**Kick-off: pluggable DWDM transceiver, XFP format**

Operators of metro networks want to add 10 Gb/s channels over 80 km without new line cards. We'll make a hot-pluggable optical transceiver, one fixed channel of the 100 GHz grid per module, 50,000 a year over all channels.

**It must fit**
- XFP cage: body 18.35 x 8.5 mm, 69 mm from the cage stop to the tail. A spring tab in each cage side catches 17.5 mm behind the stop. The tab is about 5 mm high, enters 0.8 mm and takes up to 5 N to lift.
- Host connector: card edge 13.2 mm wide and 1.0 mm thick, 30 pads at 0.8 mm pitch.
- Duplex LC patch cord, 6.25 mm pitch.
- The host's heat sink, which presses on one broad face.
- Outside the cage: ports stand at 23.5 mm pitch. Latched, stay within 10 mm in front of the stop and 4 mm beyond either broad face.

**Use**
- Swapped from the front aisle, host running, no tools, at least 100 times. Finger force to unlatch under 15 N.
- It must not unlatch while the patch cord is in.
- Latched, it holds a 90 N pull. Pushing in takes up to 40 N and drawing out up to 30 N, both by hand.
- Case 0 to 70 °C. Power 3.5 W at most, within 0.75 A at 3.3 V, 0.5 A at 5 V and 1 A at 1.8 V.
- Radiated emissions to Class B in the host. Plastics V-0.
- Mass under 50 g.

**Cost**
Mechanical hardware, without optics, chips and board, under 6 dollars a module.

**Shop and suppliers**
We assemble, calibrate and test in house. Within reach are machining, turning, moulding, sheet metal and press work, casting, plating, rubber, wire forming and board assembly, plus the usual catalogue houses for optics, chips and fasteners.

---

Positions: x from the middle, y back from the front face, z upwards with the label on top. The heat-sink face is at z 2.8.

**1. What the loads and watts ask**
- Latched pull: 90 N, or 45 N a side.
- Push on the shut handle: 40 N. Pull on the open handle: 30 N, which a careless finger may also apply in the swing direction.
- Heat: transmitter 1.3 W, retimer 0.8 W, modulator driver 0.7 W and receiver 0.15 W make 2.95 W. That leaves 0.55 W for control, cooler drive and detector bias.
- 3.5 W from 3.3 V alone would be 1.06 A, over the 0.75 A limit. The retimer's core therefore runs from 1.8 V and the driver's output stage from 5 V.

**2. Split the body on the optical axis**
A closed tube loaded from the rear would need the optics, flexes and board pushed in blind. I split the body at z 8, through the port axes, so that everything is laid in from above. Each optical sleeve lies in half-saddles, with its 4 mm flange between them. Plug forces go into the castings. Flex circuits join the optics to the board; soldering the optics rigidly would send plug forces through the joints.

**3. Zinc for both halves**
Milled aluminium would be lighter, but small square ports, latch windows and undercut pockets mean long machining on 50,000 bodies. Plated plastic carries heat poorly. Zinc die casting forms these shapes directly, and the cost target decides for it. The module comes to 42 g. Nickel plating gives the seams a conductive face. A stamped cover would be cheap, but could not carry upper saddles, latch shoulders and screw seats.

**4. Heat goes down, through short gaps**
The hot chips sit on the board's lower face, over pedestals in the 1 mm floor. Filled silicone pads, 1.5 mm thick, fill gaps of 1.2 mm, a 20% squeeze. At 5 W/m K:
- laser: 0.0012 / (5 x 40e-6) = 6 K/W, so 8 K at 1.3 W;
- retimer: 0.0012 / (5 x 19.4e-6) = 12.4 K/W, so 10 K at 0.8 W.

One 4.4 mm square pad serves both chips and the receiver, which saves a die. A soft pad above the optics holds them down. It is squeezed 27% over the laser and 40% along the crown of the round receiver.

**5. The castings hold the module, the slider only releases it**
The cage tabs catch on cast shoulders at y 26.5, above and below a narrow finger channel. Hooks on a moving strip would put the 90 N through thin metal and its pivots. Here each of four shoulders takes 22.5 N. The cover's 45 N share passes through two 1.2 mm pegs at 45 / 2.26 = 20 MPa, even without friction from the screws.

**6. A forward pull both unlatches and withdraws**
The tabs are 24 mm behind the handle's pivot, too far for the bail itself to reach. One slider of 0.5 mm stainless 304 strip spans the nose and sends an arm down each side. A slider that moved rearward to release would work against the withdrawing hand; this one moves forward.
- A cam pin on a 1.9 mm crank moves it 1.9 x (sin 55° + sin 30°) = 2.5 mm in 85° of swing.
- Each finger rises 0.8 mm on a 30° ramp, which uses 1.4 mm of travel. Its flat then stands 0.025 mm below the module's side.
- The slider's slots end on the pivot pins, and a beak on each bail arm meets a lug on the cheek. These stops spare the cam pins.

**7. A bail under the ports**
A pull tab would hang among the cords. The bail shuts under the ports and swings up in front of them, so a plug blocks it. Each side stacks up as nose 8.5, gap 0.15, cheek 0.5, gap 0.1 and arm 0.5, to 9.75 mm. The grip reaches 10.8 mm, or 21.6 mm overall, and leaves 1.9 mm to the next module.

The 40 N push goes from the grip straight into a cast lug under the nose. The lug's root sees 40 x 1.35 / (6 x 1.9² / 6) = 15 MPa.

The bare crossbar is too weak for a 30 N pull at its middle: even with both ends held, 30 x 19 / 8 / (3.1 x 0.5² / 6) = 550 MPa at the ends. The grip, flame-retardant PA6 2.1 mm deep, is therefore moulded right round it and shares the bending. Its share must be worked out before release; if it is too small, the strip must be thicker.

**8. Return and detent**
Two springs of 0.25 mm stainless wire, 1.8 mm outside with 11 active coils, have a rate of 70000 x 0.25⁴ / (8 x 1.55³ x 11) = 0.83 N/mm. From 7.8 mm free they work between 6.4 and 3.9 mm, and give 2.3 N as a pair when shut and 6.5 N at full stroke. Dimples in the bail enter holes in the cheeks by 0.25 mm and keep the bail shut.

**9. Closing the radio leaks**
Conductive silicone gaskets, 1.0 mm high in 0.8 mm grooves, run along both sides. The wall behind the ports opens only for the two sleeves. A conductive O-ring fills the 0.6 mm gap round each: 0.8 mm cord, squeezed 25%.

**10. Board held against the connector**
Cast keys in two side notches take the mating load, with 0.1 mm play each way. Two silicone cushions press the board onto its ledges. They are squeezed 15 to 27% on boards of 0.9 to 1.1 mm, the thicker board giving the higher figure.

**Making it**
- Housing and cover: zinc die cast, tumbled, nickel plated. The housing's ports and nose pockets need slides; draft is 2° in the chambers, 0.5° on the cover's sides and 0.2° in the ports. The housing is drilled, reamed and tapped before tumbling.
- Slider and bail: progressive die, inside bends of one thickness.
- Grip: moulded over the bail, with 0.8 mm of plastic above and below the crossbar.
- Pivot and cam pins: cold headed stainless 304.
- Springs: coiled.
- Pads and label: cut with steel-rule dies. Gaskets: compression moulded. Cushions: extruded and cut.
- Board: eight-layer FR4.
- Bought: transmitter, receiver, flexes, chips, O-rings and three M1.6 x 6 countersunk screws with locking patches.

**Putting it together**
1. Reflow the board, solder on the flexes and optics, and slip on the O-rings.
2. Lay pads and gaskets in the housing.
3. Lower in the board and optics, then add the backing pad and cushions.
4. Set the housing on a nest whose two blades hold the springs short. Lower the slider over the nose and lift the housing off. This must precede the cover, which closes the grooves over the arms.
5. Fit the cover and drive the screws.
6. Rivet the cam pins into the overmoulded bail, hook them into the slider and press in the pivot pins.
7. Calibrate, test and label.

**Check against the brief**

| Target | Verdict |
|---|---|
| Body 18.35 x 8.5, 69 mm to the tail | met at nominal size |
| Cage tabs | met at nominal size: 26.5 - 9 = 17.5 mm; groove 5.8 mm high, 0.825 mm deep over the slider |
| 10 Gb/s, 80 km, fixed channel | 1539.77 nm is on the grid; link budget to be worked out |
| Card edge 13.2 x 1.0, 30 pads at 0.8 | outline met at nominal size; pads to be tested with the board layout |
| LC cord, 6.25 pitch | nominal met; sleeve play alone can use ±0.05 mm, so gauge to be tested |
| Heat-sink contact | bare floor, flat as drawn; castings to be measured |
| 23.5 mm port pitch | met: 21.6 mm wide |
| 10 mm in front, 4 mm beyond faces | met: 9 mm; 2.8 and 2.3 mm |
| No tools, from the front | met; with host running, pad sequence and inrush to be tested |
| 100 swaps | to be tested |
| Unlatching under 15 N | to be tested; detent estimated at 4 to 8 N, drive at about 3 N |
| Locked while cord is in | to be tested with cords; the plugs stand in the bail's path |
| 90 N latched | to be tested |
| 40 N in, 30 N out | to be tested; lug 15 MPa, crossbar relies on the grip, not yet calculated |
| 0 to 70 °C case | to be tested; pads add 8 to 11 K |
| 3.5 W and rail limits | to be tested; estimated 3.35 W, with 0.65, 0.12 and 0.33 A |
| Class B emissions | to be tested |
| V-0 plastics | grip by grade, if rated at 0.8 mm; label to be tested |
| Under 50 g | met: 42 g |
| Hardware under 6 dollars | not costed, parts to be quoted; served by casting, strip parts and the shared pad |

**Trade-offs and open points**
- The springs are highly stressed: 8 x 3.26 x 1.55 / (π x 0.25³) = 820 MPa at full stroke, and about 1,020 MPa with the curvature correction. A larger spring doesn't fit the 2 mm pocket. Still open: compare the stress with the wire's limit, and enlarge spring and pocket if it is exceeded.
- The backing pad's 40% squeeze over the receiver may take a set. Ageing tests must show whether the recess has to be deeper there.
- Half the latch load depends on the cover's pegs and screws.

design.py (build123d, millimetres) builds the pieces and their assembly, and ends with product, the parts list, where each made piece names the folder of its shop programs. Its other words: bodies: what moves as one, the first standing still; joins: how the copies of a body hold; joints: a tree, each at 0 in the pose drawn; holds_by: the pair that keeps a setting, or hand, or load; flexible: thin and springy; stops: copies that meet at the end of a range; loops: pins that close a linkage; springs: their two ends; order: each copy with the way it comes from, and how far; show: about six seconds of the product at work; stands: false if it is held, hung or bolted down; mounted: what a wall, door or bench holds; set: formed after fitting; along: threaded on before the wire is fixed; bends: pressed aside as the other moves; part_of: the larger machine; yearly: how many are made in a year; spec: the ratings, loads, sizes and flows of such a product; turn: leaves its place by turning; tools: tool points with their payload.

FILE: design.py
"""DWDM XFP optical transceiver, label up: the ports face -y, the card edge +y."""
from math import cos, radians, sin, tan

from build123d import *


# Body: XFP module, INF-8077i
LENGTH, BODY_W, BODY_H = 78, 18.35, 8.5
SIDE_X = BODY_W / 2
BASE_Z, SEAM_Z = 2.8, 8
TOP_Z, MID_Z = BASE_Z + BODY_H, BASE_Z + BODY_H / 2
EDGE_R = 0.5
COVER_END, GUARD_T, GUARD_Z, GUARD_R = 66.7, 1, 10.4, 0.8
SEAM_GAP = 0.15
DRAFT, CORE_DRAFT, ROOT_R = 0.5, 2, 0.4

# Nose
NOSE_L, NOSE_X, NOSE_Z0, NOSE_Z1 = 9, 8.5, 4.3, 12.9
FEET_X, FEET_Y, FEET_Z = 6.15, 1.5, 2.4
LUG_W, LUG_Z = 6, 0.7  # stops the shut bail
RECESS_W, RECESS_H, RECESS_DEEP = 13.8, 0.8, 0.8
ARROW_W, ARROW_H, ARROW_Z, ARROW_DEEP = 2.2, 1.3, 11.5, 0.2

# Ports: LC duplex receptacle, IEC 61754-20, with the optical axis in the seam; PORT is their width at half depth
PORT, PORT_PITCH = 4.69, 6.25
PORT_X = PORT_PITCH / 2
PORT_Z0, PORT_Z1 = SEAM_Z - PORT / 2, SEAM_Z + PORT / 2
KEY_W, RAIL_Z, KEY_Z, NECK_W = 3.6, 4.65, 3.4, 2.6  # the latch's ears pass between the rails and the catch lips
PORT_DRAFT = 0.2
CATCH_Y, WINDOW_W, WINDOW_L, CHANNEL_H = 3.1, 4.5, 3.8, 1.2
PORT_END, STUB_Y = CATCH_Y + 8.8, CATCH_Y + 9.9

# Optics, to the usual outlines of their kind, and their saddles
SLEEVE_D, SLEEVE_DEEP, FERRULE_D = 2.9, 3.9, 1.25
RIB_T, FLANGE_D, FLANGE_T, SEAT_PLAY, COVER_PLAY = 0.9, 4, 1, 0.05, 0.15
RING_BORE, RING_CORD, RING_ROOM = 2.8, 0.8, 1
FLANGE_Y = PORT_END + RIB_T + RING_ROOM
CHAMBER_Y = FLANGE_Y + FLANGE_T + SEAT_PLAY + RIB_T
BARREL_D, BARREL_END = 3.8, 18
LASER_W, LASER_L, LASER_BELOW, LASER_ABOVE = 5.6, 8.5, 3, 2.1
SHELF_L, SHELF_T = 1.6, 0.8
CAN_D, CAN_END = 4.4, 23
CAN_Y = (BARREL_END + CAN_END) / 2
FLEX_W, FLEX_T, FLEX_LAP, FLEX_SAG, FLEX_R = 5.4, 0.1, 1.5, 0.6, 0.8

# Chamber
FLOOR_T = 1
FLOOR_Z = BASE_Z + FLOOR_T
OPTICS_X, LEDGE_X, BAY_X, BAY_Y0, BAY_Y1, CHAMBER_END, CHAMBER_R = 6.2, 6.5, 6.9, 33, 58, 65.5, 0.6
GASKET_W, GASKET_H, GASKET_SLOT_W, GASKET_SLOT_H, GASKET_X0, GASKET_X1, REBATE_END = 0.6, 1, 0.9, 0.8, 6.7, 8.05, 31.6
GASKET_PATH = [(GASKET_X0, 14.4), (GASKET_X0, 30.2), (GASKET_X1, 33.2), (GASKET_X1, CHAMBER_END)]  # from the front screw, inside the latch pocket, then outside the board
PEGS, PEG_HOLE, PEG_L, PEG_LEAD = [(-7, 10.4), (7, 10.4)], 1.25, 1.2, 0.2

# Board: XFP card edge, 30 pads at 0.8, 13.2 x 1.0
BOARD_T, CARD_W, CARD_END, CARD_BEVEL, CARD_R = 1, 13.2, 74.8, 0.3, 0.5
BOARD_X, BOARD_FRONT_X, BOARD_Y, SHOULDER_Y, BOARD_PLAY = 7.2, 6.4, 31, 65.4, 0.1
NOTCH_X, NOTCH_Y, NOTCH_L, KEY_R, BOARD_HOLE = 6.3, 61, 2.4, 0.3, 3.3
CHIP_H, RELIEF_X, BOARD_GAP = 0.9, 5.8, 0.15
CUSHION_L, CUSHION_W, CUSHION_H, CUSHION_YS = 11.2, 1.2, 1.7, (31.8, 64.5)
CHIPS = {"Retimer": (0, 53.5, 5), "Modulator driver": (PORT_X, 39.5, 4)}  # x, y, size
PAD_T, PAD_GAP, PAD_R, CHIP_PAD, LASER_PAD = 1.5, 1.2, 0.5, (4.4, 4.4), (5, 8)
BACKING_PAD, BACKING_T, BACKING_GAP, BACKING_Y, BACKING_PLAY = (11, 6), 0.75, 0.55, 21.2, 0.3
PEDESTAL, PEDESTAL_Z, CAN_STEP_Z = 4.6, SEAM_Z - CHIP_H - PAD_GAP, SEAM_Z - CAN_D / 2 - PAD_GAP

# Screws: ISO 7046 M1.6 x 6
SCREW_D, SCREW_L, SCREW_PITCH, HEAD_D, HEAD_H, HEAD_SUNK = 1.6, 6, 0.35, 3, 1, 0.1
FRONT_SCREWS = [(-6.6, 12.8), (6.6, 12.8)]
REAR_SCREW = (0, NOTCH_Y)
SCREWS = [*FRONT_SCREWS, REAR_SCREW]
CLEAR_D, TAP_DRILL, TAP_DEEP, DRILL_DEEP, BOSS_D, POST_D = 1.8, 1.25, 3.5, 4.1, 3.6, 3
SINK_D, POST_R = SCREW_D + 2 * HEAD_H, 0.8  # countersink to ISO 15065, and the post's root

# Label
LABEL_W, LABEL_L, LABEL_Y, LABEL_R, LABEL_T = 15.6, 40, 45.2, 1, 0.1
LABEL_PLAY, LABEL_SUNK = 0.15, 0.15
HEADS = [*[(x, y, TOP_Z - HEAD_SUNK) for x, y in FRONT_SCREWS], (*REAR_SCREW, TOP_Z - LABEL_SUNK - HEAD_SUNK)]  # the rear one lies under the label

# Latch drive
STRIP_T, BEND_R, CHEEK_GAP, BAIL_GAP = 0.5, 0.5, 0.15, 0.1
PIVOT_Y, PIVOT_Z = 2.5, 11.3
CRANK, CRANK_ANGLE, SWING = 1.9, 55, 85
CAM_Y, CAM_Z = CRANK * sin(radians(CRANK_ANGLE)), -CRANK * cos(radians(CRANK_ANGLE))
STROKE = CAM_Y + CRANK * sin(radians(SWING - CRANK_ANGLE))
PIN_HEAD_D, PIN_HEAD_H, PIN_HEAD_R = 2, 0.7, 0.5
JOURNAL_D, KNURL_D, KNURL_L, PIN_HOLE, PIN_HOLE_DEEP, PIN_PLAY = 1.5, 1.2, 2.3, 1.1, 2.5, 0.1
JOURNAL_L = CHEEK_GAP + 2 * STRIP_T + 2 * BAIL_GAP
CAM_D, CAM_L, CAM_PLAY, CAM_SHANK, STAKE_D, STAKE_H = 1.4, 0.65, 0.2, 1, 1.3, 0.3
DIMPLE_Y, DIMPLE_Z, DIMPLE_D, DIMPLE_H = -0.35, -5.6, 0.8, 0.35  # about the pivot; holds the bail shut
DETENT_D, CHEEK_ROOM = DIMPLE_D + 2 * (DIMPLE_H - BAIL_GAP), 0.25  # the dimple's hole in the cheek, and room for the cheek to spring
STOP_Y, STOP_Z, STOP_W, STOP_L = 6, 6.8, 1.2, 1  # lug on each cheek, which the open bail's beak meets

# Slider
CHEEK_X = NOSE_X + CHEEK_GAP
BRIDGE_Z = NOSE_Z1 + 0.2
BRIDGE_Y0, BRIDGE_Y1 = 0.8, 7
SCOOP_X0, SCOOP_X1, SCOOP_Y, SCOOP_R = 5, 6.7, 3.3, 1
ARM_H, ARM_END, FINGER_H, FINGER_END = 5.4, 26.1, 1.6, 30
ARM_Z0, ARM_Z1 = MID_Z - ARM_H / 2, MID_Z + ARM_H / 2
JOG, JOG_ANGLE, JOG_IN_Y, JOG_OUT_Y = 0.8, 30, 22.4, 26.8
SLOPE, SLOPE_Y, TIP_Y = 0.3, 18.4, 29.15  # room for a long cage tab, and the finger's tip turned in
RUN = 1 / tan(radians(JOG_ANGLE))
ARM_PATH = [(0, BRIDGE_Y1), (0, SLOPE_Y), (SLOPE, JOG_IN_Y), (JOG, JOG_IN_Y + (JOG - SLOPE) * RUN), (JOG, JOG_OUT_Y),
            (0, JOG_OUT_Y + JOG * RUN), (0, TIP_Y), ((FINGER_END - TIP_Y) / RUN, FINGER_END)]  # depth, y
GUSSET_Y, GUSSET_Z, CORNER_R = 8.6, 12, 0.25
TAB_X0, TAB_X1, TAB_Y, TAB_Z = 6.6, 8.1, 7.6, 8.2

# Latch pockets: the tabs of an XFP cage catch on their shoulders
GROOVE_H, POCKET_Y, CATCH_SHOULDER, CHANNEL_END = ARM_H + 0.4, SLOPE_Y - STROKE, 26.5, 30.4
POCKET_X = CHEEK_X - JOG - 0.05
LEAD_DEEP, LEAD_L = 0.2, 0.35  # lets a tab go that the finger has lifted almost clear
FINGER_SLOT = 2 * (SEAM_Z - MID_Z)

# Return springs
SPRING_D, SPRING_WIRE, SPRING_FREE, SPRING_COILS = 1.8, 0.25, 7.8, 11
SPRING_X, SPRING_Y, SPRING_Z, SPRING_ROOM, TAB_PLAY = 7.4, 1.2, 8.9, 2, 0.25
SPRING_L = TAB_Y - SPRING_Y
BLADE_Y = (TAB_Y - 1.2, TAB_Y - 0.2)

# Bail and grip, about the pivot
BAIL_X = CHEEK_X + STRIP_T + BAIL_GAP
BAIL_FRONT, BAIL_TOP, BEAK, BEAK_ROOT, BAR_FRONT, BAR_REAR, BAR_BELLY = -1.8, 2.3, 5.3, 3.8, -1.4, 1.7, 3.5
GRIP_X, GRIP_H, GRIP_FRONT, GRIP_REAR, GRIP_BELLY = 10.8, 2.1, -2.3, 2.5, 4.6
GRIP_SCOOP, GRIP_SCOOP_X0, GRIP_SCOOP_X1, GRIP_SWEEP, GRIP_CORNER, GRIP_EDGE = 1.6, 2, 6.5, 8, 1.3, 0.7
BAR_Z = GRIP_H / 2 - PIVOT_Z
BEAK_EDGE = [(y, (STOP_Y - STROKE - PIVOT_Y - y * cos(radians(SWING))) / sin(radians(SWING)), CORNER_R) for y in (BEAK, BEAK_ROOT)]  # stands upright against the lug when open
BAIL_ARM = [(BAR_FRONT, BAR_Z + GRIP_H), (BAIL_FRONT, BAIL_TOP, 1.6), (BEAK, BAIL_TOP, 1.2), *BEAK_EDGE, (3.5, -1.7, 2), (2.1, -3.2, 2), (BAR_REAR, BAR_Z + GRIP_H)]
BAR_SCOOP = [(GRIP_SCOOP_X0, BAR_FRONT + GRIP_SCOOP, 3), (GRIP_SCOOP_X1 + 0.5, BAR_FRONT)]
BAR_SWELL = [(GRIP_SCOOP_X1 - 2, BAR_BELLY, 3), (GRIP_SCOOP_X1 + 1, BAR_REAR)]
UP = (Align.CENTER, Align.CENTER, Align.MIN)


def outline(corners):
    """A face through corners (u, v) or (u, v, radius)."""
    face = Face(Wire.make_polygon([c[:2] for c in corners]))
    for u, v, radius in (c for c in corners if len(c) == 3):
        face = face.fillet_2d(radius, [face.vertices().sort_by_distance((u, v, 0))[0]])
    return face if face.normal_at().Z > 0 else -face


def both_sides(corners):
    """The corners of a right half, and their mirror image."""
    return [*corners, *[(-c[0], *c[1:]) for c in reversed(corners)]]


def block(x, y, z):
    """A box between two values on each axis."""
    return Solid.make_box(x[1] - x[0], y[1] - y[0], z[1] - z[0], Plane((x[0], y[0], z[0])))


def pair(shape):
    """A feature of the right side, and its twin on the left."""
    return [shape, shape.mirror(Plane.YZ)]


def strip(points, thickness=STRIP_T, radius=BEND_R):
    """The section of a bent strip along its middle line."""
    with BuildSketch() as section:
        with BuildLine():
            FilletPolyline(points, radius=radius + thickness / 2)
        trace(line_width=thickness)
    return section.sketch


def across(y):
    """The plane square to the module's length at y; it faces the front."""
    return Plane.XZ.offset(-y)


def chamber_outline():
    corners = [(OPTICS_X, CHAMBER_Y, CHAMBER_R), (OPTICS_X, BAY_Y0, CHAMBER_R), (BAY_X, BAY_Y0 + 1, CHAMBER_R),
               (BAY_X, BAY_Y1 - 1, CHAMBER_R), (LEDGE_X, BAY_Y1, CHAMBER_R), (LEDGE_X, CHAMBER_END, CHAMBER_R)]
    return outline(both_sides(corners))


def optics_seat(play):
    """Saddles for the right sleeve, with a groove between them for its ring and its flange."""
    with BuildPart() as seat:
        with BuildSketch(across(PORT_END - RIB_T)), Locations((PORT_X, SEAM_Z)):
            Circle((SLEEVE_D + play) / 2)
        extrude(amount=PORT_END - 2 * RIB_T - CHAMBER_Y)
        with BuildSketch(across(FLANGE_Y - RING_ROOM)), Locations((PORT_X, SEAM_Z)):
            Circle(FLANGE_D / 2 + SEAT_PLAY)
        extrude(amount=-RING_ROOM - FLANGE_T - SEAT_PLAY)
    return seat.part


def latch_groove():
    """The right groove for the slider's arm, its latch pocket and the finger's channel."""
    z = (MID_Z - GROOVE_H / 2, MID_Z + GROOVE_H / 2)
    lead, out = CATCH_SHOULDER + LEAD_L, SIDE_X + 1
    with BuildPart() as groove:
        with BuildSketch(Plane.XY.offset(z[0])):
            add(outline([(NOSE_X, NOSE_L - 1), (out, NOSE_L - 1), (out, lead), (SIDE_X, lead), (SIDE_X - LEAD_DEEP, CATCH_SHOULDER),
                         (POCKET_X, CATCH_SHOULDER), (POCKET_X, JOG_IN_Y - STROKE), (NOSE_X, POCKET_Y)]))
        extrude(amount=GROOVE_H)
        with BuildSketch(Plane.XY.offset(SEAM_Z)):
            add(outline([(POCKET_X, CATCH_SHOULDER), (out, CATCH_SHOULDER), (out, CHANNEL_END), (POCKET_X + SLOPE, CHANNEL_END), (POCKET_X, TIP_Y)]))
        extrude(amount=-FINGER_SLOT)
    return groove.part


def backing_recess():
    """Room in the cover's roof for the pad over the optics."""
    return make_sheet(*(size + BACKING_PLAY for size in BACKING_PAD), PAD_R, LASER_ABOVE + BACKING_GAP).moved(Location((0, BACKING_Y, SEAM_Z)))


def port_cores():
    """What the front slide leaves open: LC ports, keyways, ear channels, the recess across the tops of the ports and the two arrows."""
    mouth = PORT + PORT_END * tan(radians(PORT_DRAFT))
    with BuildPart() as cores:
        with BuildSketch(across(0)) as port:
            with Locations((-PORT_X, SEAM_Z), (PORT_X, SEAM_Z)):
                Rectangle(mouth, mouth)
                Rectangle(NECK_W + mouth - PORT, mouth / 2 + CHANNEL_H, align=(Align.CENTER, Align.MAX))
        extrude(amount=-PORT_END, taper=PORT_DRAFT)
        with BuildSketch(across(0)):
            with Locations((-PORT_X, SEAM_Z), (PORT_X, SEAM_Z)):
                Rectangle(KEY_W, SEAM_Z - KEY_Z, align=(Align.CENTER, Align.MAX))
                Rectangle(NECK_W, SEAM_Z - FEET_Z, align=(Align.CENTER, Align.MAX))
            with Locations((-PORT_X, RAIL_Z), (PORT_X, RAIL_Z)):
                Rectangle(WINDOW_W, RAIL_Z - KEY_Z, align=(Align.CENTER, Align.MAX))
        extrude(amount=-CATCH_Y)
        with BuildSketch(across(0)), Locations((0, SEAM_Z + mouth / 2)):
            Rectangle(RECESS_W, RECESS_H, align=(Align.CENTER, Align.MAX))
        extrude(amount=-RECESS_DEEP, taper=DRAFT)
        with BuildSketch(across(0)):
            for x, turn in ((-PORT_X, 180), (PORT_X, 0)):
                with Locations((x, ARROW_Z)):
                    Polygon((-ARROW_W / 2, -ARROW_H / 2), (ARROW_W / 2, -ARROW_H / 2), (0, ARROW_H / 2), align=None, rotation=turn)
        extrude(amount=-ARROW_DEEP)
    return cores.part


def spring_pocket():
    """The right spring's pocket; above it the slot for the slider's tab; below it the slot for the assembly nest's blade, and the cheek's room, open to the front."""
    x, top = (SPRING_X - SPRING_ROOM / 2, SIDE_X), SPRING_Z + SPRING_ROOM / 2
    with BuildPart() as pocket:
        add(block(x, (SPRING_Y, TAB_Y + STRIP_T + TAB_PLAY), (top - SPRING_ROOM, top)))
        add(block(x, (TAB_Y - STROKE - BEND_R, NOSE_L + SEAM_GAP), (top, NOSE_Z1)))
        add(block(x, BLADE_Y, (NOSE_Z0, top)))
        add(block((NOSE_X - CHEEK_ROOM, SIDE_X), (0, BLADE_Y[0]), (NOSE_Z0, top)))
    return pocket.part


def make_housing(drilled=True):
    with BuildPart() as housing:
        # tray, with the flat floor that meets the host's heat sink
        add(block((-SIDE_X, SIDE_X), (NOSE_L, LENGTH), (BASE_Z, SEAM_Z)))
        add(block((-SIDE_X, SIDE_X), (COVER_END + SEAM_GAP, LENGTH), (SEAM_Z, GUARD_Z)))
        fillet(housing.faces().sort_by(Axis.Y)[-1].edges().filter_by(Axis.X), GUARD_R)
        fillet(housing.edges().filter_by(Axis.Y).group_by(Axis.Z)[0], EDGE_R)
        # bay for the host's connector, between the guard walls
        with BuildPart(mode=Mode.SUBTRACT) as bay:
            with BuildSketch(Plane.XY.offset(GUARD_Z)), Locations((0, COVER_END - 0.1)):
                Rectangle(BODY_W - 2 * GUARD_T, LENGTH, align=(Align.CENTER, Align.MIN))
            extrude(amount=FLOOR_Z - GUARD_Z, taper=CORE_DRAFT)
            fillet(bay.edges().group_by(Axis.Z)[0], ROOT_R)
        # nose
        nose = block((-NOSE_X, NOSE_X), (0, NOSE_L), (NOSE_Z0, NOSE_Z1))
        rear = nose.faces().sort_by(Axis.Y)[-1]
        nose = nose.draft([rear], Plane.XY.offset(SEAM_Z), DRAFT)
        add(nose.fillet(EDGE_R, nose.edges().filter_by(Axis.Z).group_by(Axis.Y)[0] + nose.edges().filter_by(Axis.Y).group_by(Axis.Z)[-1]))
        feet = block((-FEET_X, FEET_X), (FEET_Y, NOSE_L), (FEET_Z, NOSE_Z0))
        add(feet.fillet(GUARD_R, feet.edges().group_by(Axis.Z)[0].sort_by(Axis.Y)[:1]))
        with BuildSketch(Plane.XY.offset(FEET_Z)), Locations((0, NOSE_L)):
            Rectangle(LUG_W, NOSE_L - PIVOT_Y - GRIP_BELLY, align=(Align.CENTER, Align.MAX))
        extrude(amount=LUG_Z - FEET_Z, taper=DRAFT)
        # chamber, with pedestals under the hot chips, a step under the receiver and a boss for the rear screw
        with BuildPart(mode=Mode.SUBTRACT) as chamber:
            with BuildSketch(Plane.XY.offset(SEAM_Z)):
                add(chamber_outline())
            extrude(amount=FLOOR_Z - SEAM_Z, taper=CORE_DRAFT)
            with BuildSketch(Plane.XY.offset(FLOOR_Z)), Locations(*[chip[:2] for chip in CHIPS.values()]):
                RectangleRounded(PEDESTAL, PEDESTAL, CHAMBER_R)
            extrude(amount=PEDESTAL_Z - FLOOR_Z, taper=CORE_DRAFT, mode=Mode.SUBTRACT)
            with BuildSketch(Plane.XY.offset(FLOOR_Z)), Locations((PEDESTAL / 2 - PORT_X, CAN_Y)):
                RectangleRounded(SIDE_X, PEDESTAL, CHAMBER_R, align=(Align.MAX, Align.CENTER))
            extrude(amount=CAN_STEP_Z - FLOOR_Z, taper=CORE_DRAFT, mode=Mode.SUBTRACT)
            with BuildSketch(Plane.XY.offset(FLOOR_Z)), Locations(REAR_SCREW):
                Circle(BOSS_D / 2)
            extrude(amount=SEAM_Z - FLOOR_Z, taper=CORE_DRAFT, mode=Mode.SUBTRACT)
            fillet(chamber.edges().group_by(Axis.Z)[0], ROOT_R)
        # keys in the board's notches take the mating load
        y0, y1 = NOTCH_Y - NOTCH_L / 2 + BOARD_PLAY, NOTCH_Y + NOTCH_L / 2 - BOARD_PLAY
        with BuildSketch(Plane.XY.offset(SEAM_Z)):
            add(pair(outline([(LEDGE_X, y0, KEY_R), (BOARD_X, y0), (BOARD_X, y1), (LEDGE_X, y1, KEY_R)])))
        extrude(amount=BOARD_T - BOARD_PLAY)
        # ports, and the windows in which the plugs' latches catch
        add(port_cores(), mode=Mode.SUBTRACT)
        with BuildSketch(Plane.XY.offset(PORT_Z0)), Locations((-PORT_X, CATCH_Y), (PORT_X, CATCH_Y)):
            Rectangle(WINDOW_W, WINDOW_L, align=(Align.CENTER, Align.MIN))
        extrude(amount=FEET_Z - PORT_Z0, taper=-DRAFT, mode=Mode.SUBTRACT)
        add([*pair(optics_seat(SEAT_PLAY)), *pair(latch_groove()), *pair(spring_pocket())], mode=Mode.SUBTRACT)
        # seam: relief for the card's tracks, grooves for the gaskets (rebates beside the optics), and cored holes for the cover's pegs
        add(block((-RELIEF_X, RELIEF_X), (CHAMBER_END - 1, LENGTH), (SEAM_Z - BOARD_GAP, SEAM_Z)), mode=Mode.SUBTRACT)
        with BuildSketch(Plane.XY.offset(SEAM_Z)):
            add(strip(GASKET_PATH, GASKET_W))
            offset(amount=(GASKET_SLOT_W - GASKET_W) / 2, kind=Kind.INTERSECTION)
            add(outline([(0, CHAMBER_Y), (GASKET_X0 + GASKET_W / 2, CHAMBER_Y), (GASKET_X0 + GASKET_W / 2, REBATE_END), (0, REBATE_END)]))
            mirror(about=Plane.YZ)
        extrude(amount=-GASKET_SLOT_H, mode=Mode.SUBTRACT)
        with Locations(*[(x, y, SEAM_Z) for x, y in PEGS]):
            Hole(PEG_HOLE / 2, PEG_L + PEG_LEAD)
        if drilled:
            with Locations(*[(x, y, SEAM_Z) for x, y in SCREWS]):
                Hole(SCREW_D / 2, TAP_DEEP)
                Hole(TAP_DRILL / 2, DRILL_DEEP)
            with Locations(*[Plane((side * NOSE_X, PIVOT_Y, PIVOT_Z), z_dir=(side, 0, 0)) for side in (-1, 1)]):
                Hole(PIN_HOLE / 2, PIN_HOLE_DEEP)
    return housing.part

def cover_blank():
    with BuildPart() as blank:
        with BuildSketch(Plane.XY.offset(SEAM_Z)), Locations((0, NOSE_L + SEAM_GAP)):
            Rectangle(BODY_W, COVER_END - NOSE_L - SEAM_GAP, align=(Align.CENTER, Align.MIN))
        extrude(amount=TOP_Z - SEAM_Z, taper=DRAFT)
    return blank.part


def make_cover():
    with BuildPart() as cover:
        add(cover_blank())
        fillet(cover.edges().filter_by(Axis.Y).group_by(Axis.Z)[-1], EDGE_R)
        with BuildSketch(Plane.XY.offset(TOP_Z)), Locations((0, LABEL_Y)):
            RectangleRounded(LABEL_W + 2 * LABEL_PLAY, LABEL_L + 2 * LABEL_PLAY, LABEL_R + LABEL_PLAY)
        extrude(amount=-LABEL_SUNK, mode=Mode.SUBTRACT)
        # chamber, the post that passes through the board to the housing's boss, and a seat that clears the thickest board
        with BuildPart(mode=Mode.SUBTRACT) as chamber:
            with BuildSketch(Plane.XY.offset(SEAM_Z)):
                add(chamber_outline())
            extrude(amount=PORT_Z1 - SEAM_Z, taper=CORE_DRAFT)
            fillet(chamber.edges().group_by(Axis.Z)[-1], ROOT_R)
        add(backing_recess(), mode=Mode.SUBTRACT)
        with BuildSketch(Plane.XY.offset(SEAM_Z)):
            seat, card = BOARD_X + BOARD_PLAY, CARD_W / 2 + BOARD_PLAY
            front, rear = BOARD_Y - 3 * BOARD_PLAY, SHOULDER_Y + 3 * BOARD_PLAY
            add(outline(both_sides([(BOARD_FRONT_X + BOARD_PLAY, front), (seat, BAY_Y0 - BOARD_PLAY), (seat, rear), (card, rear), (card, LENGTH)])))
        extrude(amount=BOARD_T + BOARD_GAP, mode=Mode.SUBTRACT)
        with BuildSketch(Plane.XY.offset(SEAM_Z)), Locations(REAR_SCREW):
            Circle(POST_D / 2)
        extrude(amount=PORT_Z1 - SEAM_Z, taper=-CORE_DRAFT)
        fillet(cover.edges().filter_by(GeomType.CIRCLE).sort_by_distance((*REAR_SCREW, PORT_Z1))[0], POST_R)
        # pegs that line the saddles up with the housing's
        with BuildSketch(Plane.XY.offset(SEAM_Z)), Locations(*PEGS):
            Circle((PEG_HOLE - SEAT_PLAY) / 2)
        extrude(amount=-PEG_L)
        chamfer(cover.edges().group_by(Axis.Z)[0], PEG_LEAD)
        # roofs of the ports, saddles and latch grooves
        half = (PORT + SEAT_PLAY) / 2
        roof = block((PORT_X - half, PORT_X + half), (NOSE_L, PORT_END), (SEAM_Z, PORT_Z1))
        add(pair(roof.fillet(ROOT_R, roof.edges().filter_by(Axis.Y).group_by(Axis.Z)[-1])), mode=Mode.SUBTRACT)
        add([*pair(optics_seat(COVER_PLAY)), *pair(latch_groove())], mode=Mode.SUBTRACT)
        with Locations(*HEADS):
            CounterSinkHole(CLEAR_D / 2, SINK_D / 2, counter_sink_angle=90)
            Cone(SINK_D / 2, SINK_D / 2 + HEAD_H * tan(radians(CORE_DRAFT)), HEAD_H, align=UP, mode=Mode.SUBTRACT)
    return cover.part


def cheek_slots():
    """Side view of the pivot's open slot, whose end stops the slider, and of the upright slot in which the cam pin runs."""
    r, cam_r = (JOURNAL_D + PIN_PLAY) / 2, (CAM_D + CAM_PLAY) / 2
    end, cam, bottom = PIVOT_Y + STROKE + JOURNAL_D / 2, PIVOT_Y + CAM_Y, PIVOT_Z - CRANK - cam_r
    return [(BRIDGE_Y0 - 0.5, PIVOT_Z + r), (end, PIVOT_Z + r, r - 0.05), (end, PIVOT_Z - r, r - 0.05), (cam + cam_r, PIVOT_Z - r),
            (cam + cam_r, bottom, cam_r - 0.05), (cam - cam_r, bottom, cam_r - 0.05), (cam - cam_r, PIVOT_Z - r, CORNER_R), (BRIDGE_Y0 - 0.5, PIVOT_Z - r)]


def cheek_outline():
    """Side view of a cheek and its arm."""
    low, high, top, r = MID_Z - FINGER_H / 2, MID_Z + FINGER_H / 2, BRIDGE_Z + STRIP_T, CORNER_R
    return [(BRIDGE_Y0, top), (BRIDGE_Y0, ARM_Z0, 2 * r), (ARM_END, ARM_Z0, r), (ARM_END, low, r), (FINGER_END, low, r), (FINGER_END, high, r),
            (ARM_END, high, r), (ARM_END, ARM_Z1, r), (GUSSET_Y, ARM_Z1, 2 * r), (BRIDGE_Y1, GUSSET_Z, 2 * r), (BRIDGE_Y1, top)]


def make_slider():
    x, z = CHEEK_X + STRIP_T / 2, BRIDGE_Z + STRIP_T / 2
    with BuildPart() as slider:
        # half the bridge, and its cheek
        with BuildSketch(across(BRIDGE_Y1)):
            add(strip([(0, z), (x, z), (x, ARM_Z0)]))
        extrude(amount=BRIDGE_Y1 - BRIDGE_Y0)
        # arm: it steps into the latch pocket, and its finger rises again to lift the cage's tab, with the tip turned in
        with BuildSketch(Plane.XY.offset(ARM_Z0)):
            add(strip([(x - depth, y) for depth, y in ARM_PATH]))
        extrude(amount=GUSSET_Z + CORNER_R - ARM_Z0)
        with BuildSketch(Plane.YZ):
            add(outline(cheek_outline()))
            add(outline(cheek_slots()), mode=Mode.SUBTRACT)
            with Locations((PIVOT_Y + DIMPLE_Y, PIVOT_Z + DIMPLE_Z)):
                Circle(DETENT_D / 2, mode=Mode.SUBTRACT)
            with Locations((STOP_Y, STOP_Z)):
                Rectangle(STOP_W, STOP_L, align=(Align.MAX, Align.MAX), mode=Mode.SUBTRACT)
        extrude(amount=BODY_W, mode=Mode.INTERSECT)
        # lug that stops the open bail, lanced out of the cheek
        add(block((CHEEK_X, x + STOP_L), (STOP_Y - STOP_W, STOP_Y), (STOP_Z - STRIP_T / 2, STOP_Z + STRIP_T / 2)))
        # tab on which the spring bears
        with BuildSketch(Plane.YZ.offset(TAB_X0)):
            add(strip([(BRIDGE_Y1, z), (TAB_Y + STRIP_T / 2, z), (TAB_Y + STRIP_T / 2, TAB_Z)]))
        extrude(amount=TAB_X1 - TAB_X0)
        mirror(about=Plane.YZ)
        # scoop in the bridge's front edge
        with BuildSketch(Plane.XY.offset(BRIDGE_Z)):
            add(outline(both_sides([(SCOOP_X1 + 1, 0), (SCOOP_X1 + 1, BRIDGE_Y0), (SCOOP_X1, BRIDGE_Y0, SCOOP_R), (SCOOP_X0, SCOOP_Y, SCOOP_R)])))
        extrude(amount=STRIP_T, mode=Mode.SUBTRACT)
    return slider.part


def make_bail():
    x = BAIL_X + STRIP_T / 2
    with BuildPart() as bail:
        with BuildSketch(Plane.XZ):
            add(strip([(-x, BAIL_TOP), (-x, BAR_Z), (x, BAR_Z), (x, BAIL_TOP)]))
        extrude(amount=BEAK, both=True)
        with BuildSketch(Plane.YZ):
            add(outline([(BAR_FRONT, BAR_Z - STRIP_T), *BAIL_ARM, (BAR_REAR, BAR_Z - STRIP_T)]))
            Circle((JOURNAL_D + PIN_PLAY) / 2, mode=Mode.SUBTRACT)
            with Locations((CAM_Y, CAM_Z)):
                Circle(CAM_SHANK / 2, mode=Mode.SUBTRACT)
        extrude(amount=GRIP_X, both=True, mode=Mode.INTERSECT)
        with BuildSketch(Plane.XY.offset(BAR_Z)):
            add(outline(both_sides(BAR_SCOOP)))
        extrude(amount=STRIP_T, both=True, mode=Mode.SUBTRACT)
        with BuildSketch(Plane.XY.offset(BAR_Z)):
            add(outline(both_sides(BAR_SWELL)))
        extrude(amount=STRIP_T / 2, both=True)
        # dimples, which click into the holes in the slider's cheeks
        for face, mode in ((BAIL_X, Mode.ADD), (BAIL_X + STRIP_T, Mode.SUBTRACT)):
            with Locations(*[Plane((side * face, DIMPLE_Y, DIMPLE_Z), z_dir=(-side, 0, 0)) for side in (-1, 1)]):
                Cone(DIMPLE_D / 2 + DIMPLE_H, DIMPLE_D / 2, DIMPLE_H, align=UP, mode=mode)
    return bail.part


def make_grip(hollow=True):
    with BuildPart() as grip:
        with BuildSketch(Plane.XY.offset(BAR_Z)):
            add(outline(both_sides([(GRIP_SCOOP_X0, GRIP_FRONT + GRIP_SCOOP, GRIP_SWEEP), (GRIP_SCOOP_X1, GRIP_FRONT, GRIP_SWEEP), (GRIP_X, GRIP_FRONT, GRIP_CORNER),
                                    (GRIP_X, GRIP_REAR, GRIP_CORNER), (GRIP_SCOOP_X1, GRIP_BELLY, GRIP_SWEEP)])))
        extrude(amount=GRIP_H / 2, both=True)
        fillet(grip.edges().group_by(Axis.Z)[0] + grip.edges().group_by(Axis.Z)[-1], GRIP_EDGE)
        if hollow:
            add(make_bail(), mode=Mode.SUBTRACT)
    return grip.part


def pivot_profile():
    """Half section of the pivot pin; its shoulder lies at z = 0."""
    top = JOURNAL_L + PIN_HEAD_H
    return [(0, -KNURL_L), (KNURL_D / 2 - 0.1, -KNURL_L), (KNURL_D / 2, 0.2 - KNURL_L), (KNURL_D / 2, 0), (JOURNAL_D / 2, 0),
            (JOURNAL_D / 2, JOURNAL_L), (PIN_HEAD_D / 2, JOURNAL_L), (PIN_HEAD_D / 2, top, PIN_HEAD_R), (0, top)]


def make_pivot_pin():
    with BuildPart() as pin:
        with BuildSketch(Plane.XZ):
            add(outline(pivot_profile()))
        revolve()
    return pin.part


def make_cam_pin(staked=True):
    """Its head runs in the slider; z = 0 is the bail's inner face."""
    with BuildPart() as pin:
        with Locations((0, 0, -CAM_L)):
            Cylinder(CAM_D / 2, CAM_L, align=UP)
        Cylinder(CAM_SHANK / 2, STRIP_T + (0 if staked else STAKE_H * (STAKE_D / CAM_SHANK) ** 2), align=UP)
        if staked:
            with Locations((0, 0, STRIP_T)):
                Cylinder(STAKE_D / 2, STAKE_H, align=UP)
    return pin.part


def make_return_spring():
    with BuildPart() as spring:
        Cylinder(SPRING_D / 2, SPRING_L, align=UP)
        Cylinder(SPRING_D / 2 - SPRING_WIRE, SPRING_L, align=UP, mode=Mode.SUBTRACT)
    return spring.part


def board_face():
    y0, y1 = NOTCH_Y - NOTCH_L / 2, NOTCH_Y + NOTCH_L / 2
    with BuildSketch() as face:
        add(outline(both_sides([(BOARD_FRONT_X, BOARD_Y), (BOARD_X, BAY_Y0), (BOARD_X, y0), (NOTCH_X, y0, CARD_R), (NOTCH_X, y1, CARD_R), (BOARD_X, y1),
                                (BOARD_X, SHOULDER_Y), (CARD_W / 2, SHOULDER_Y, CARD_R), (CARD_W / 2, CARD_END)])))
        with Locations(REAR_SCREW):
            Circle(BOARD_HOLE / 2, mode=Mode.SUBTRACT)
    return face.sketch


def make_board():
    with BuildPart() as board:
        with BuildSketch():
            add(board_face())
        extrude(amount=BOARD_T)
        chamfer(board.edges().filter_by(Axis.X).group_by(Axis.Y)[-1], CARD_BEVEL)
    return board.part


def make_sheet(width, length, radius, thickness):
    with BuildPart() as sheet:
        with BuildSketch():
            RectangleRounded(width, length, radius)
        extrude(amount=thickness)
    return sheet.part


def make_label():
    return make_sheet(LABEL_W, LABEL_L, LABEL_R, LABEL_T)


def make_chip_pad():
    return make_sheet(*CHIP_PAD, PAD_R, PAD_T)


def make_laser_pad():
    return make_sheet(*LASER_PAD, PAD_R, PAD_T)


def make_backing_pad():
    return make_sheet(*BACKING_PAD, PAD_R, BACKING_T)


def make_gasket():
    with BuildPart() as gasket:
        with BuildSketch():
            add(strip(GASKET_PATH, GASKET_W))
        extrude(amount=GASKET_H / 2, both=True)
    return gasket.part


def make_cushion():
    with BuildPart() as cushion:
        Box(CUSHION_L, CUSHION_W, CUSHION_H, align=UP)
    return cushion.part


def make_ring():
    with BuildPart() as ring:
        Torus((RING_BORE + RING_CORD) / 2, RING_CORD / 2)
    return ring.part


def receptacle():
    """LC sleeve, flange and barrel of either optical subassembly, on the y axis; the fibre stub ends the bore."""
    tip, neck = STUB_Y - SLEEVE_DEEP, CHAMBER_Y + 0.2
    with BuildPart() as sleeve:
        with BuildSketch():
            add(outline([(0, STUB_Y), (FERRULE_D / 2, STUB_Y), (FERRULE_D / 2, tip + 0.3), (FERRULE_D / 2 + 0.3, tip), (SLEEVE_D / 2, tip, 0.2),
                         (SLEEVE_D / 2, FLANGE_Y), (FLANGE_D / 2, FLANGE_Y), (FLANGE_D / 2, FLANGE_Y + FLANGE_T), (SLEEVE_D / 2, FLANGE_Y + FLANGE_T),
                         (SLEEVE_D / 2, neck), (BARREL_D / 2, neck), (BARREL_D / 2, BARREL_END), (0, BARREL_END)]))
        revolve(axis=Axis.Y)
    return sleeve.part


def make_transmitter():
    end = BARREL_END + LASER_L
    with BuildPart() as transmitter:
        add(receptacle())
        add(block((-LASER_W / 2, LASER_W / 2), (BARREL_END, end), (-LASER_BELOW, LASER_ABOVE)))
        add(block((-LASER_W / 2, LASER_W / 2), (end, end + SHELF_L), (0, SHELF_T)))
    return transmitter.part


def make_receiver():
    with BuildPart() as receiver:
        add(receptacle())
        with BuildSketch(across(CAN_END)):
            Circle(CAN_D / 2)
        extrude(amount=CAN_END - BARREL_END)
    return receiver.part


def make_flex(points, width):
    with BuildPart() as flex:
        with BuildSketch(Plane.YZ):
            add(strip(points, FLEX_T, FLEX_R))
        extrude(amount=width / 2, both=True)
    return flex.part


def make_transmitter_flex():
    shelf, z = BARREL_END + LASER_L + SHELF_L, -FLEX_T / 2
    return make_flex([(shelf - FLEX_LAP, z), (shelf + 0.3, z), ((shelf + BOARD_Y) / 2, z - FLEX_SAG), (BOARD_Y - 0.3, z), (BOARD_Y + FLEX_LAP + 0.5, z)], FLEX_W)


def make_receiver_flex():
    y, z, low = CAN_END + FLEX_T / 2, -FLEX_T / 2, -CAN_D / 2 - FLEX_SAG
    return make_flex([(y, CAN_D / 2 - 0.2), (y, low), (y + 2.5, low), (BOARD_Y - 1, z), (BOARD_Y + FLEX_LAP + 0.5, z)], CAN_D)


def make_chip(size):
    with BuildPart() as chip:
        Box(size, size, CHIP_H, align=UP)
    return chip.part


def make_screw():
    """z = 0 is the head's flat face."""
    with BuildPart() as screw:
        with BuildSketch(Plane.XZ):
            add(outline([(0, 0), (HEAD_D / 2, 0), (HEAD_D / 2, (HEAD_D - SCREW_D) / 2 - HEAD_H), (SCREW_D / 2, -HEAD_H),
                         (SCREW_D / 2, 0.2 - SCREW_L), (SCREW_D / 2 - 0.2, -SCREW_L), (0, -SCREW_L)]))
        revolve()
        for turn in (0, 90):
            with BuildSketch(Plane.XZ.rotated((0, 0, turn))):
                Polygon((-0.85, 0), (-0.25, -0.85), (0.25, -0.85), (0.85, 0), align=None)
            extrude(amount=0.2, both=True, mode=Mode.SUBTRACT)
    return screw.part


if __name__ == "__main__":
    pivot_pin, cam_pin, spring, screw, gasket, chip_pad = make_pivot_pin(), make_cam_pin(), make_return_spring(), make_screw(), make_gasket(), make_chip_pad()
    cushion, ring = make_cushion(), make_ring()
    pivot = Location((0, PIVOT_Y, PIVOT_Z))
    transmit, receive = Location((PORT_X, 0, SEAM_Z)), Location((-PORT_X, 0, SEAM_Z))
    chips = {name: Location((x, y, SEAM_Z - CHIP_H)) * make_chip(size) for name, (x, y, size) in CHIPS.items()}
    assembly = Compound(children=[
        Location() * make_housing(),  # Housing-1
        Location() * make_cover(),  # Cover-1
        Location() * make_slider(),  # Slider-1
        pivot * make_bail(),  # Bail-1
        pivot * make_grip(),  # Grip-1
        *[Location((side * NOSE_X, PIVOT_Y, PIVOT_Z), (0, side * 90, 0)) * pivot_pin for side in (-1, 1)],  # Pivot pin
        *[pivot * Location((side * BAIL_X, CAM_Y, CAM_Z), (0, side * 90, 0)) * cam_pin for side in (-1, 1)],  # Cam pin
        *[Location((side * SPRING_X, SPRING_Y, SPRING_Z), (-90, 0, 0)) * spring for side in (-1, 1)],  # Return spring
        Location((0, 0, SEAM_Z + BOARD_T), (0, 180, 0)) * make_board(),  # Board-1
        chips["Retimer"],  # Retimer-1
        chips["Modulator driver"],  # Modulator driver-1
        transmit * make_transmitter(),  # Transmitter-1
        transmit * make_transmitter_flex(),  # Transmitter flex-1
        receive * make_receiver(),  # Receiver-1
        receive * make_receiver_flex(),  # Receiver flex-1
        *[Location((side * PORT_X, FLANGE_Y - RING_ROOM / 2, SEAM_Z), (90, 0, 0)) * ring for side in (-1, 1)],  # EMI ring
        *[Location((x, y, PEDESTAL_Z)) * chip_pad for x, y, _ in CHIPS.values()],  # Chip thermal pad
        Location((-PORT_X, CAN_Y, CAN_STEP_Z)) * chip_pad,  # Chip thermal pad-3
        Location((PORT_X, BARREL_END + LASER_L / 2, FLOOR_Z)) * make_laser_pad(),  # Laser thermal pad-1
        Location((0, BACKING_Y, SEAM_Z + LASER_ABOVE)) * make_backing_pad(),  # Laser backing pad-1
        *[Location((0, y, SEAM_Z + BOARD_T)) * cushion for y in CUSHION_YS],  # Board cushion
        *[Location((0, 0, SEAM_Z - GASKET_SLOT_H + GASKET_H / 2), (0, turn, 0)) * gasket for turn in (180, 0)],  # EMI gasket
        *[Location(head) * screw for head in HEADS],  # Screw
        Location((0, LABEL_Y, TOP_Z - LABEL_SUNK)) * make_label(),  # Label-1
    ])

PIVOT = [0, PIVOT_Y, PIVOT_Z]
CAM = [0, PIVOT_Y + CAM_Y, PIVOT_Z + CAM_Z]
product = {
    "name": "DWDM XFP optical transceiver",
    "yearly": 50000,
    "pieces": {
        "Housing": {"folder": "housing", "material": "zinc", "finish": "nickel"},
        "Cover": {"folder": "cover", "material": "zinc", "finish": "nickel"},
        "Slider": {"folder": "slider", "material": "stainless steel 304", "finish": "stainless steel", "flexible": True},
        "Bail": {"folder": "bail", "material": "stainless steel 304", "finish": "stainless steel"},
        "Grip": {"folder": "grip", "material": "PA6 V0", "finish": "#3f6f8c plastic"},
        "Pivot pin": {"folder": "pivot_pin", "material": "stainless steel 304", "finish": "stainless steel"},
        "Cam pin": {"folder": "cam_pin", "material": "stainless steel 304", "finish": "stainless steel", "set": True},
        "Return spring": {"folder": "return_spring", "material": "stainless spring steel 301", "finish": "stainless steel"},
        "Board": {"folder": "board", "material": "FR4", "finish": "green"},
        "Chip thermal pad": {"folder": "chip_pad", "material": "silicone", "finish": "grey rubber"},  # soft, ceramic-filled, 5 W/m K
        "Laser thermal pad": {"folder": "laser_pad", "material": "silicone", "finish": "grey rubber"},  # soft, ceramic-filled, 5 W/m K

        "Laser backing pad": {"folder": "backing_pad", "material": "silicone", "finish": "grey rubber"},
        "EMI gasket": {"folder": "gasket", "material": "silicone", "finish": "grey rubber"},  # conductive, filled with nickel and graphite
        "Board cushion": {"folder": "cushion", "material": "silicone", "finish": "grey rubber"},  # insulating microwave absorber with an adhesive face
        "EMI ring": {"bought": "O-ring 2.8 x 0.8, conductive silicone", "finish": "grey rubber", "material": "silicone", "grams": 0.01},
        "Label": {"folder": "label", "material": "PET", "finish": "white plastic"},
        "Retimer": {"bought": "dual 10 Gb/s retimer chip, QFN-32 5 x 5, 1.8 V core and 3.3 V, 0.8 W", "finish": "black plastic", "grams": 0.07},
        "Modulator driver": {"bought": "10 Gb/s modulator and laser bias driver chip with charge pump, QFN-24 4 x 4, 5 V output stage and 3.3 V, 0.7 W", "finish": "black plastic", "grams": 0.04},
        "Transmitter": {"bought": "cooled DWDM EML TOSA, XMD box with LC receptacle, 1539.77 nm, 1.3 W", "finish": "gold", "material": "stainless steel 304", "grams": 1.8},
        "Receiver": {"bought": "10 Gb/s APD ROSA, XMD can with LC receptacle, 3.3 V 0.15 W", "finish": "stainless steel", "material": "stainless steel 304", "grams": 0.9},
        "Transmitter flex": {"bought": "XMD TOSA flex circuit, 8 ways, copper on polyimide", "finish": "#c07a20 plastic", "grams": 0.01, "flexible": True},
        "Receiver flex": {"bought": "XMD ROSA flex circuit, 6 ways, copper on polyimide", "finish": "#c07a20 plastic", "grams": 0.02, "flexible": True},
        "Screw": {"bought": "countersunk screw M1.6 x 6, cross recess, ISO 7046, stainless, with locking patch", "finish": "stainless steel", "material": "stainless steel 304",
                  "threads": [{"male": True, "d": SCREW_D, "pitch": SCREW_PITCH, "from": [0, 0, -HEAD_H], "to": [0, 0, -SCREW_L]}]},
    },
    "bodies": {"frame": ["Housing-1"], "slider": ["Slider-1"], "bail": ["Bail-1", "Grip-1", "Cam pin-1", "Cam pin-2"]},
    "joins": [
        ["Grip-1", "Bail-1", "overmould"],
        *[[f"Cam pin-{n}", "Bail-1", "stake"] for n in (1, 2)],
        *[[f"Pivot pin-{n}", "Housing-1", "press"] for n in (1, 2)],
        *[[f"{name}-1", "Board-1", "solder"] for name in (*CHIPS, "Transmitter flex", "Receiver flex")],
        ["Transmitter flex-1", "Transmitter-1", "solder"],
        ["Receiver flex-1", "Receiver-1", "solder"],
        *[[f"Board cushion-{n}", "Board-1", "glue"] for n in (1, 2)],
        # The five pads cling by their own tack until the cover squeezes them
        *[[f"Chip thermal pad-{n}", "Housing-1", "glue"] for n in (1, 2, 3)],
        ["Laser thermal pad-1", "Housing-1", "glue"],
        ["Laser backing pad-1", "Transmitter-1", "glue"],
        ["Label-1", "Cover-1", "glue"],
    ],
    "joints": [
        {"name": "bail", "type": "hinge", "on": "frame", "moves": "bail", "at": PIVOT, "axis": [-1, 0, 0], "range": [0, SWING], "holds_by": ["Bail-1", "Slider-1"]},
        {"name": "release", "type": "slide", "on": "frame", "moves": "slider", "at": [0, NOSE_L, MID_Z], "axis": [0, -1, 0], "range": [0, STROKE]},
    ],
    "loops": [{"between": ["slider", "bail"], "type": "slot", "at": CAM, "axis": [1, 0, 0], "along": [0, 0, 1]}],
    "stops": [{"joint": "bail", "at": 0, "between": ["Grip-1", "Housing-1"]},
              {"joint": "release", "at": STROKE, "between": ["Slider-1", "Pivot pin-1"]},
              {"joint": "bail", "at": SWING, "between": ["Bail-1", "Slider-1"]}],
    "bends": [["Slider-1", "Bail-1"]],  # the dimples spring the cheeks inward as they leave their holes
    "springs": [{"copy": f"Return spring-{n}", "from": ["frame", [side * SPRING_X, SPRING_Y, SPRING_Z]], "to": ["slider", [side * SPRING_X, TAB_Y, SPRING_Z]]} for n, side in ((1, -1), (2, 1))],
    "order": [
        {"put": ["Housing-1"]},
        {"put": ["Chip thermal pad-1", "Chip thermal pad-2", "Chip thermal pad-3", "Laser thermal pad-1", "EMI gasket-1", "EMI gasket-2"], "from": [0, 0, 1], "travel": 15},
        {"group": "engine", "steps": [
            {"put": ["Board-1"]},
            {"put": [f"{name}-1" for name in (*CHIPS, "Transmitter flex", "Receiver flex")], "from": [0, 0, -1], "travel": 10},
            {"put": ["Transmitter-1"], "from": [0, 0, 1], "travel": 10},
            {"put": ["Receiver-1"], "from": [0, -1, 0], "travel": 10},
            {"put": ["EMI ring-1", "EMI ring-2"], "from": [0, -1, 0], "travel": 10}]},
        {"put": ["@engine"], "from": [0, 0, 1], "travel": 15},
        {"put": ["Laser backing pad-1", "Board cushion-1", "Board cushion-2"], "from": [0, 0, 1], "travel": 10},
        # The housing lies in a nest whose two blades stand up through the nose's slots; they hold the springs short until the slider is on.
        {"put": ["Return spring-1"], "from": [-1, 0, 0], "travel": 6},
        {"put": ["Return spring-2"], "from": [1, 0, 0], "travel": 6},
        {"put": ["Slider-1"], "from": [0, 0, 1], "travel": 15},
        {"put": ["Cover-1"], "from": [0, 0, 1], "travel": 10},
        {"put": ["Screw-1", "Screw-2", "Screw-3"], "from": [0, 0, 1], "travel": 10},
        {"group": "handle", "steps": [
            {"put": ["Bail-1"]},
            {"put": ["Grip-1"], "from": [0, 0, -1], "travel": 5},
            {"put": ["Cam pin-1"], "from": [1, 0, 0], "travel": 3},
            {"put": ["Cam pin-2"], "from": [-1, 0, 0], "travel": 3}]},
        {"put": ["@handle"], "turn": {"at": CAM, "axis": [-1, 0, 0], "angle": 50}, "path": [[0, 0, -CAM_Z], [0, -12, 0]]},
        {"put": ["Pivot pin-1"], "from": [-1, 0, 0], "travel": 6},
        {"put": ["Pivot pin-2"], "from": [1, 0, 0], "travel": 6},
        {"put": ["Label-1"], "from": [0, 0, 1], "travel": 5},
    ],
    "show": [{"move": {"bail": SWING}, "seconds": 2}, {"move": {"bail": 0}, "seconds": 1}, {"move": {"bail": SWING}, "seconds": 2}, {"move": {"bail": 0}, "seconds": 1}],
    "stands": False,
    "mounted": ["Housing-1"],
    "part_of": "network switch",
    "spec": {
        "size": [2 * GRIP_X, LENGTH, BRIDGE_Z + STRIP_T],
        "grams": 42, "volts": 3.3, "watts": 3.5,
        "mates": [["Housing-1", "LC adapter"], ["Housing-1", "XFP module"], ["Board-1", "XFP card edge"]],
        "swap": {"pull": [0, -1, 0], "grip": "Grip-1", "release": "bail", "tools": False},
        "work": [{"drive": "bail", "by": "finger", "out": "release", "travel": STROKE, "newtons": 7}],
        "loads": [{"joint": "bail", "newtons": 30}, {"on": "Grip-1", "newtons": 40, "way": [0, 1, 0]}],
    },
}
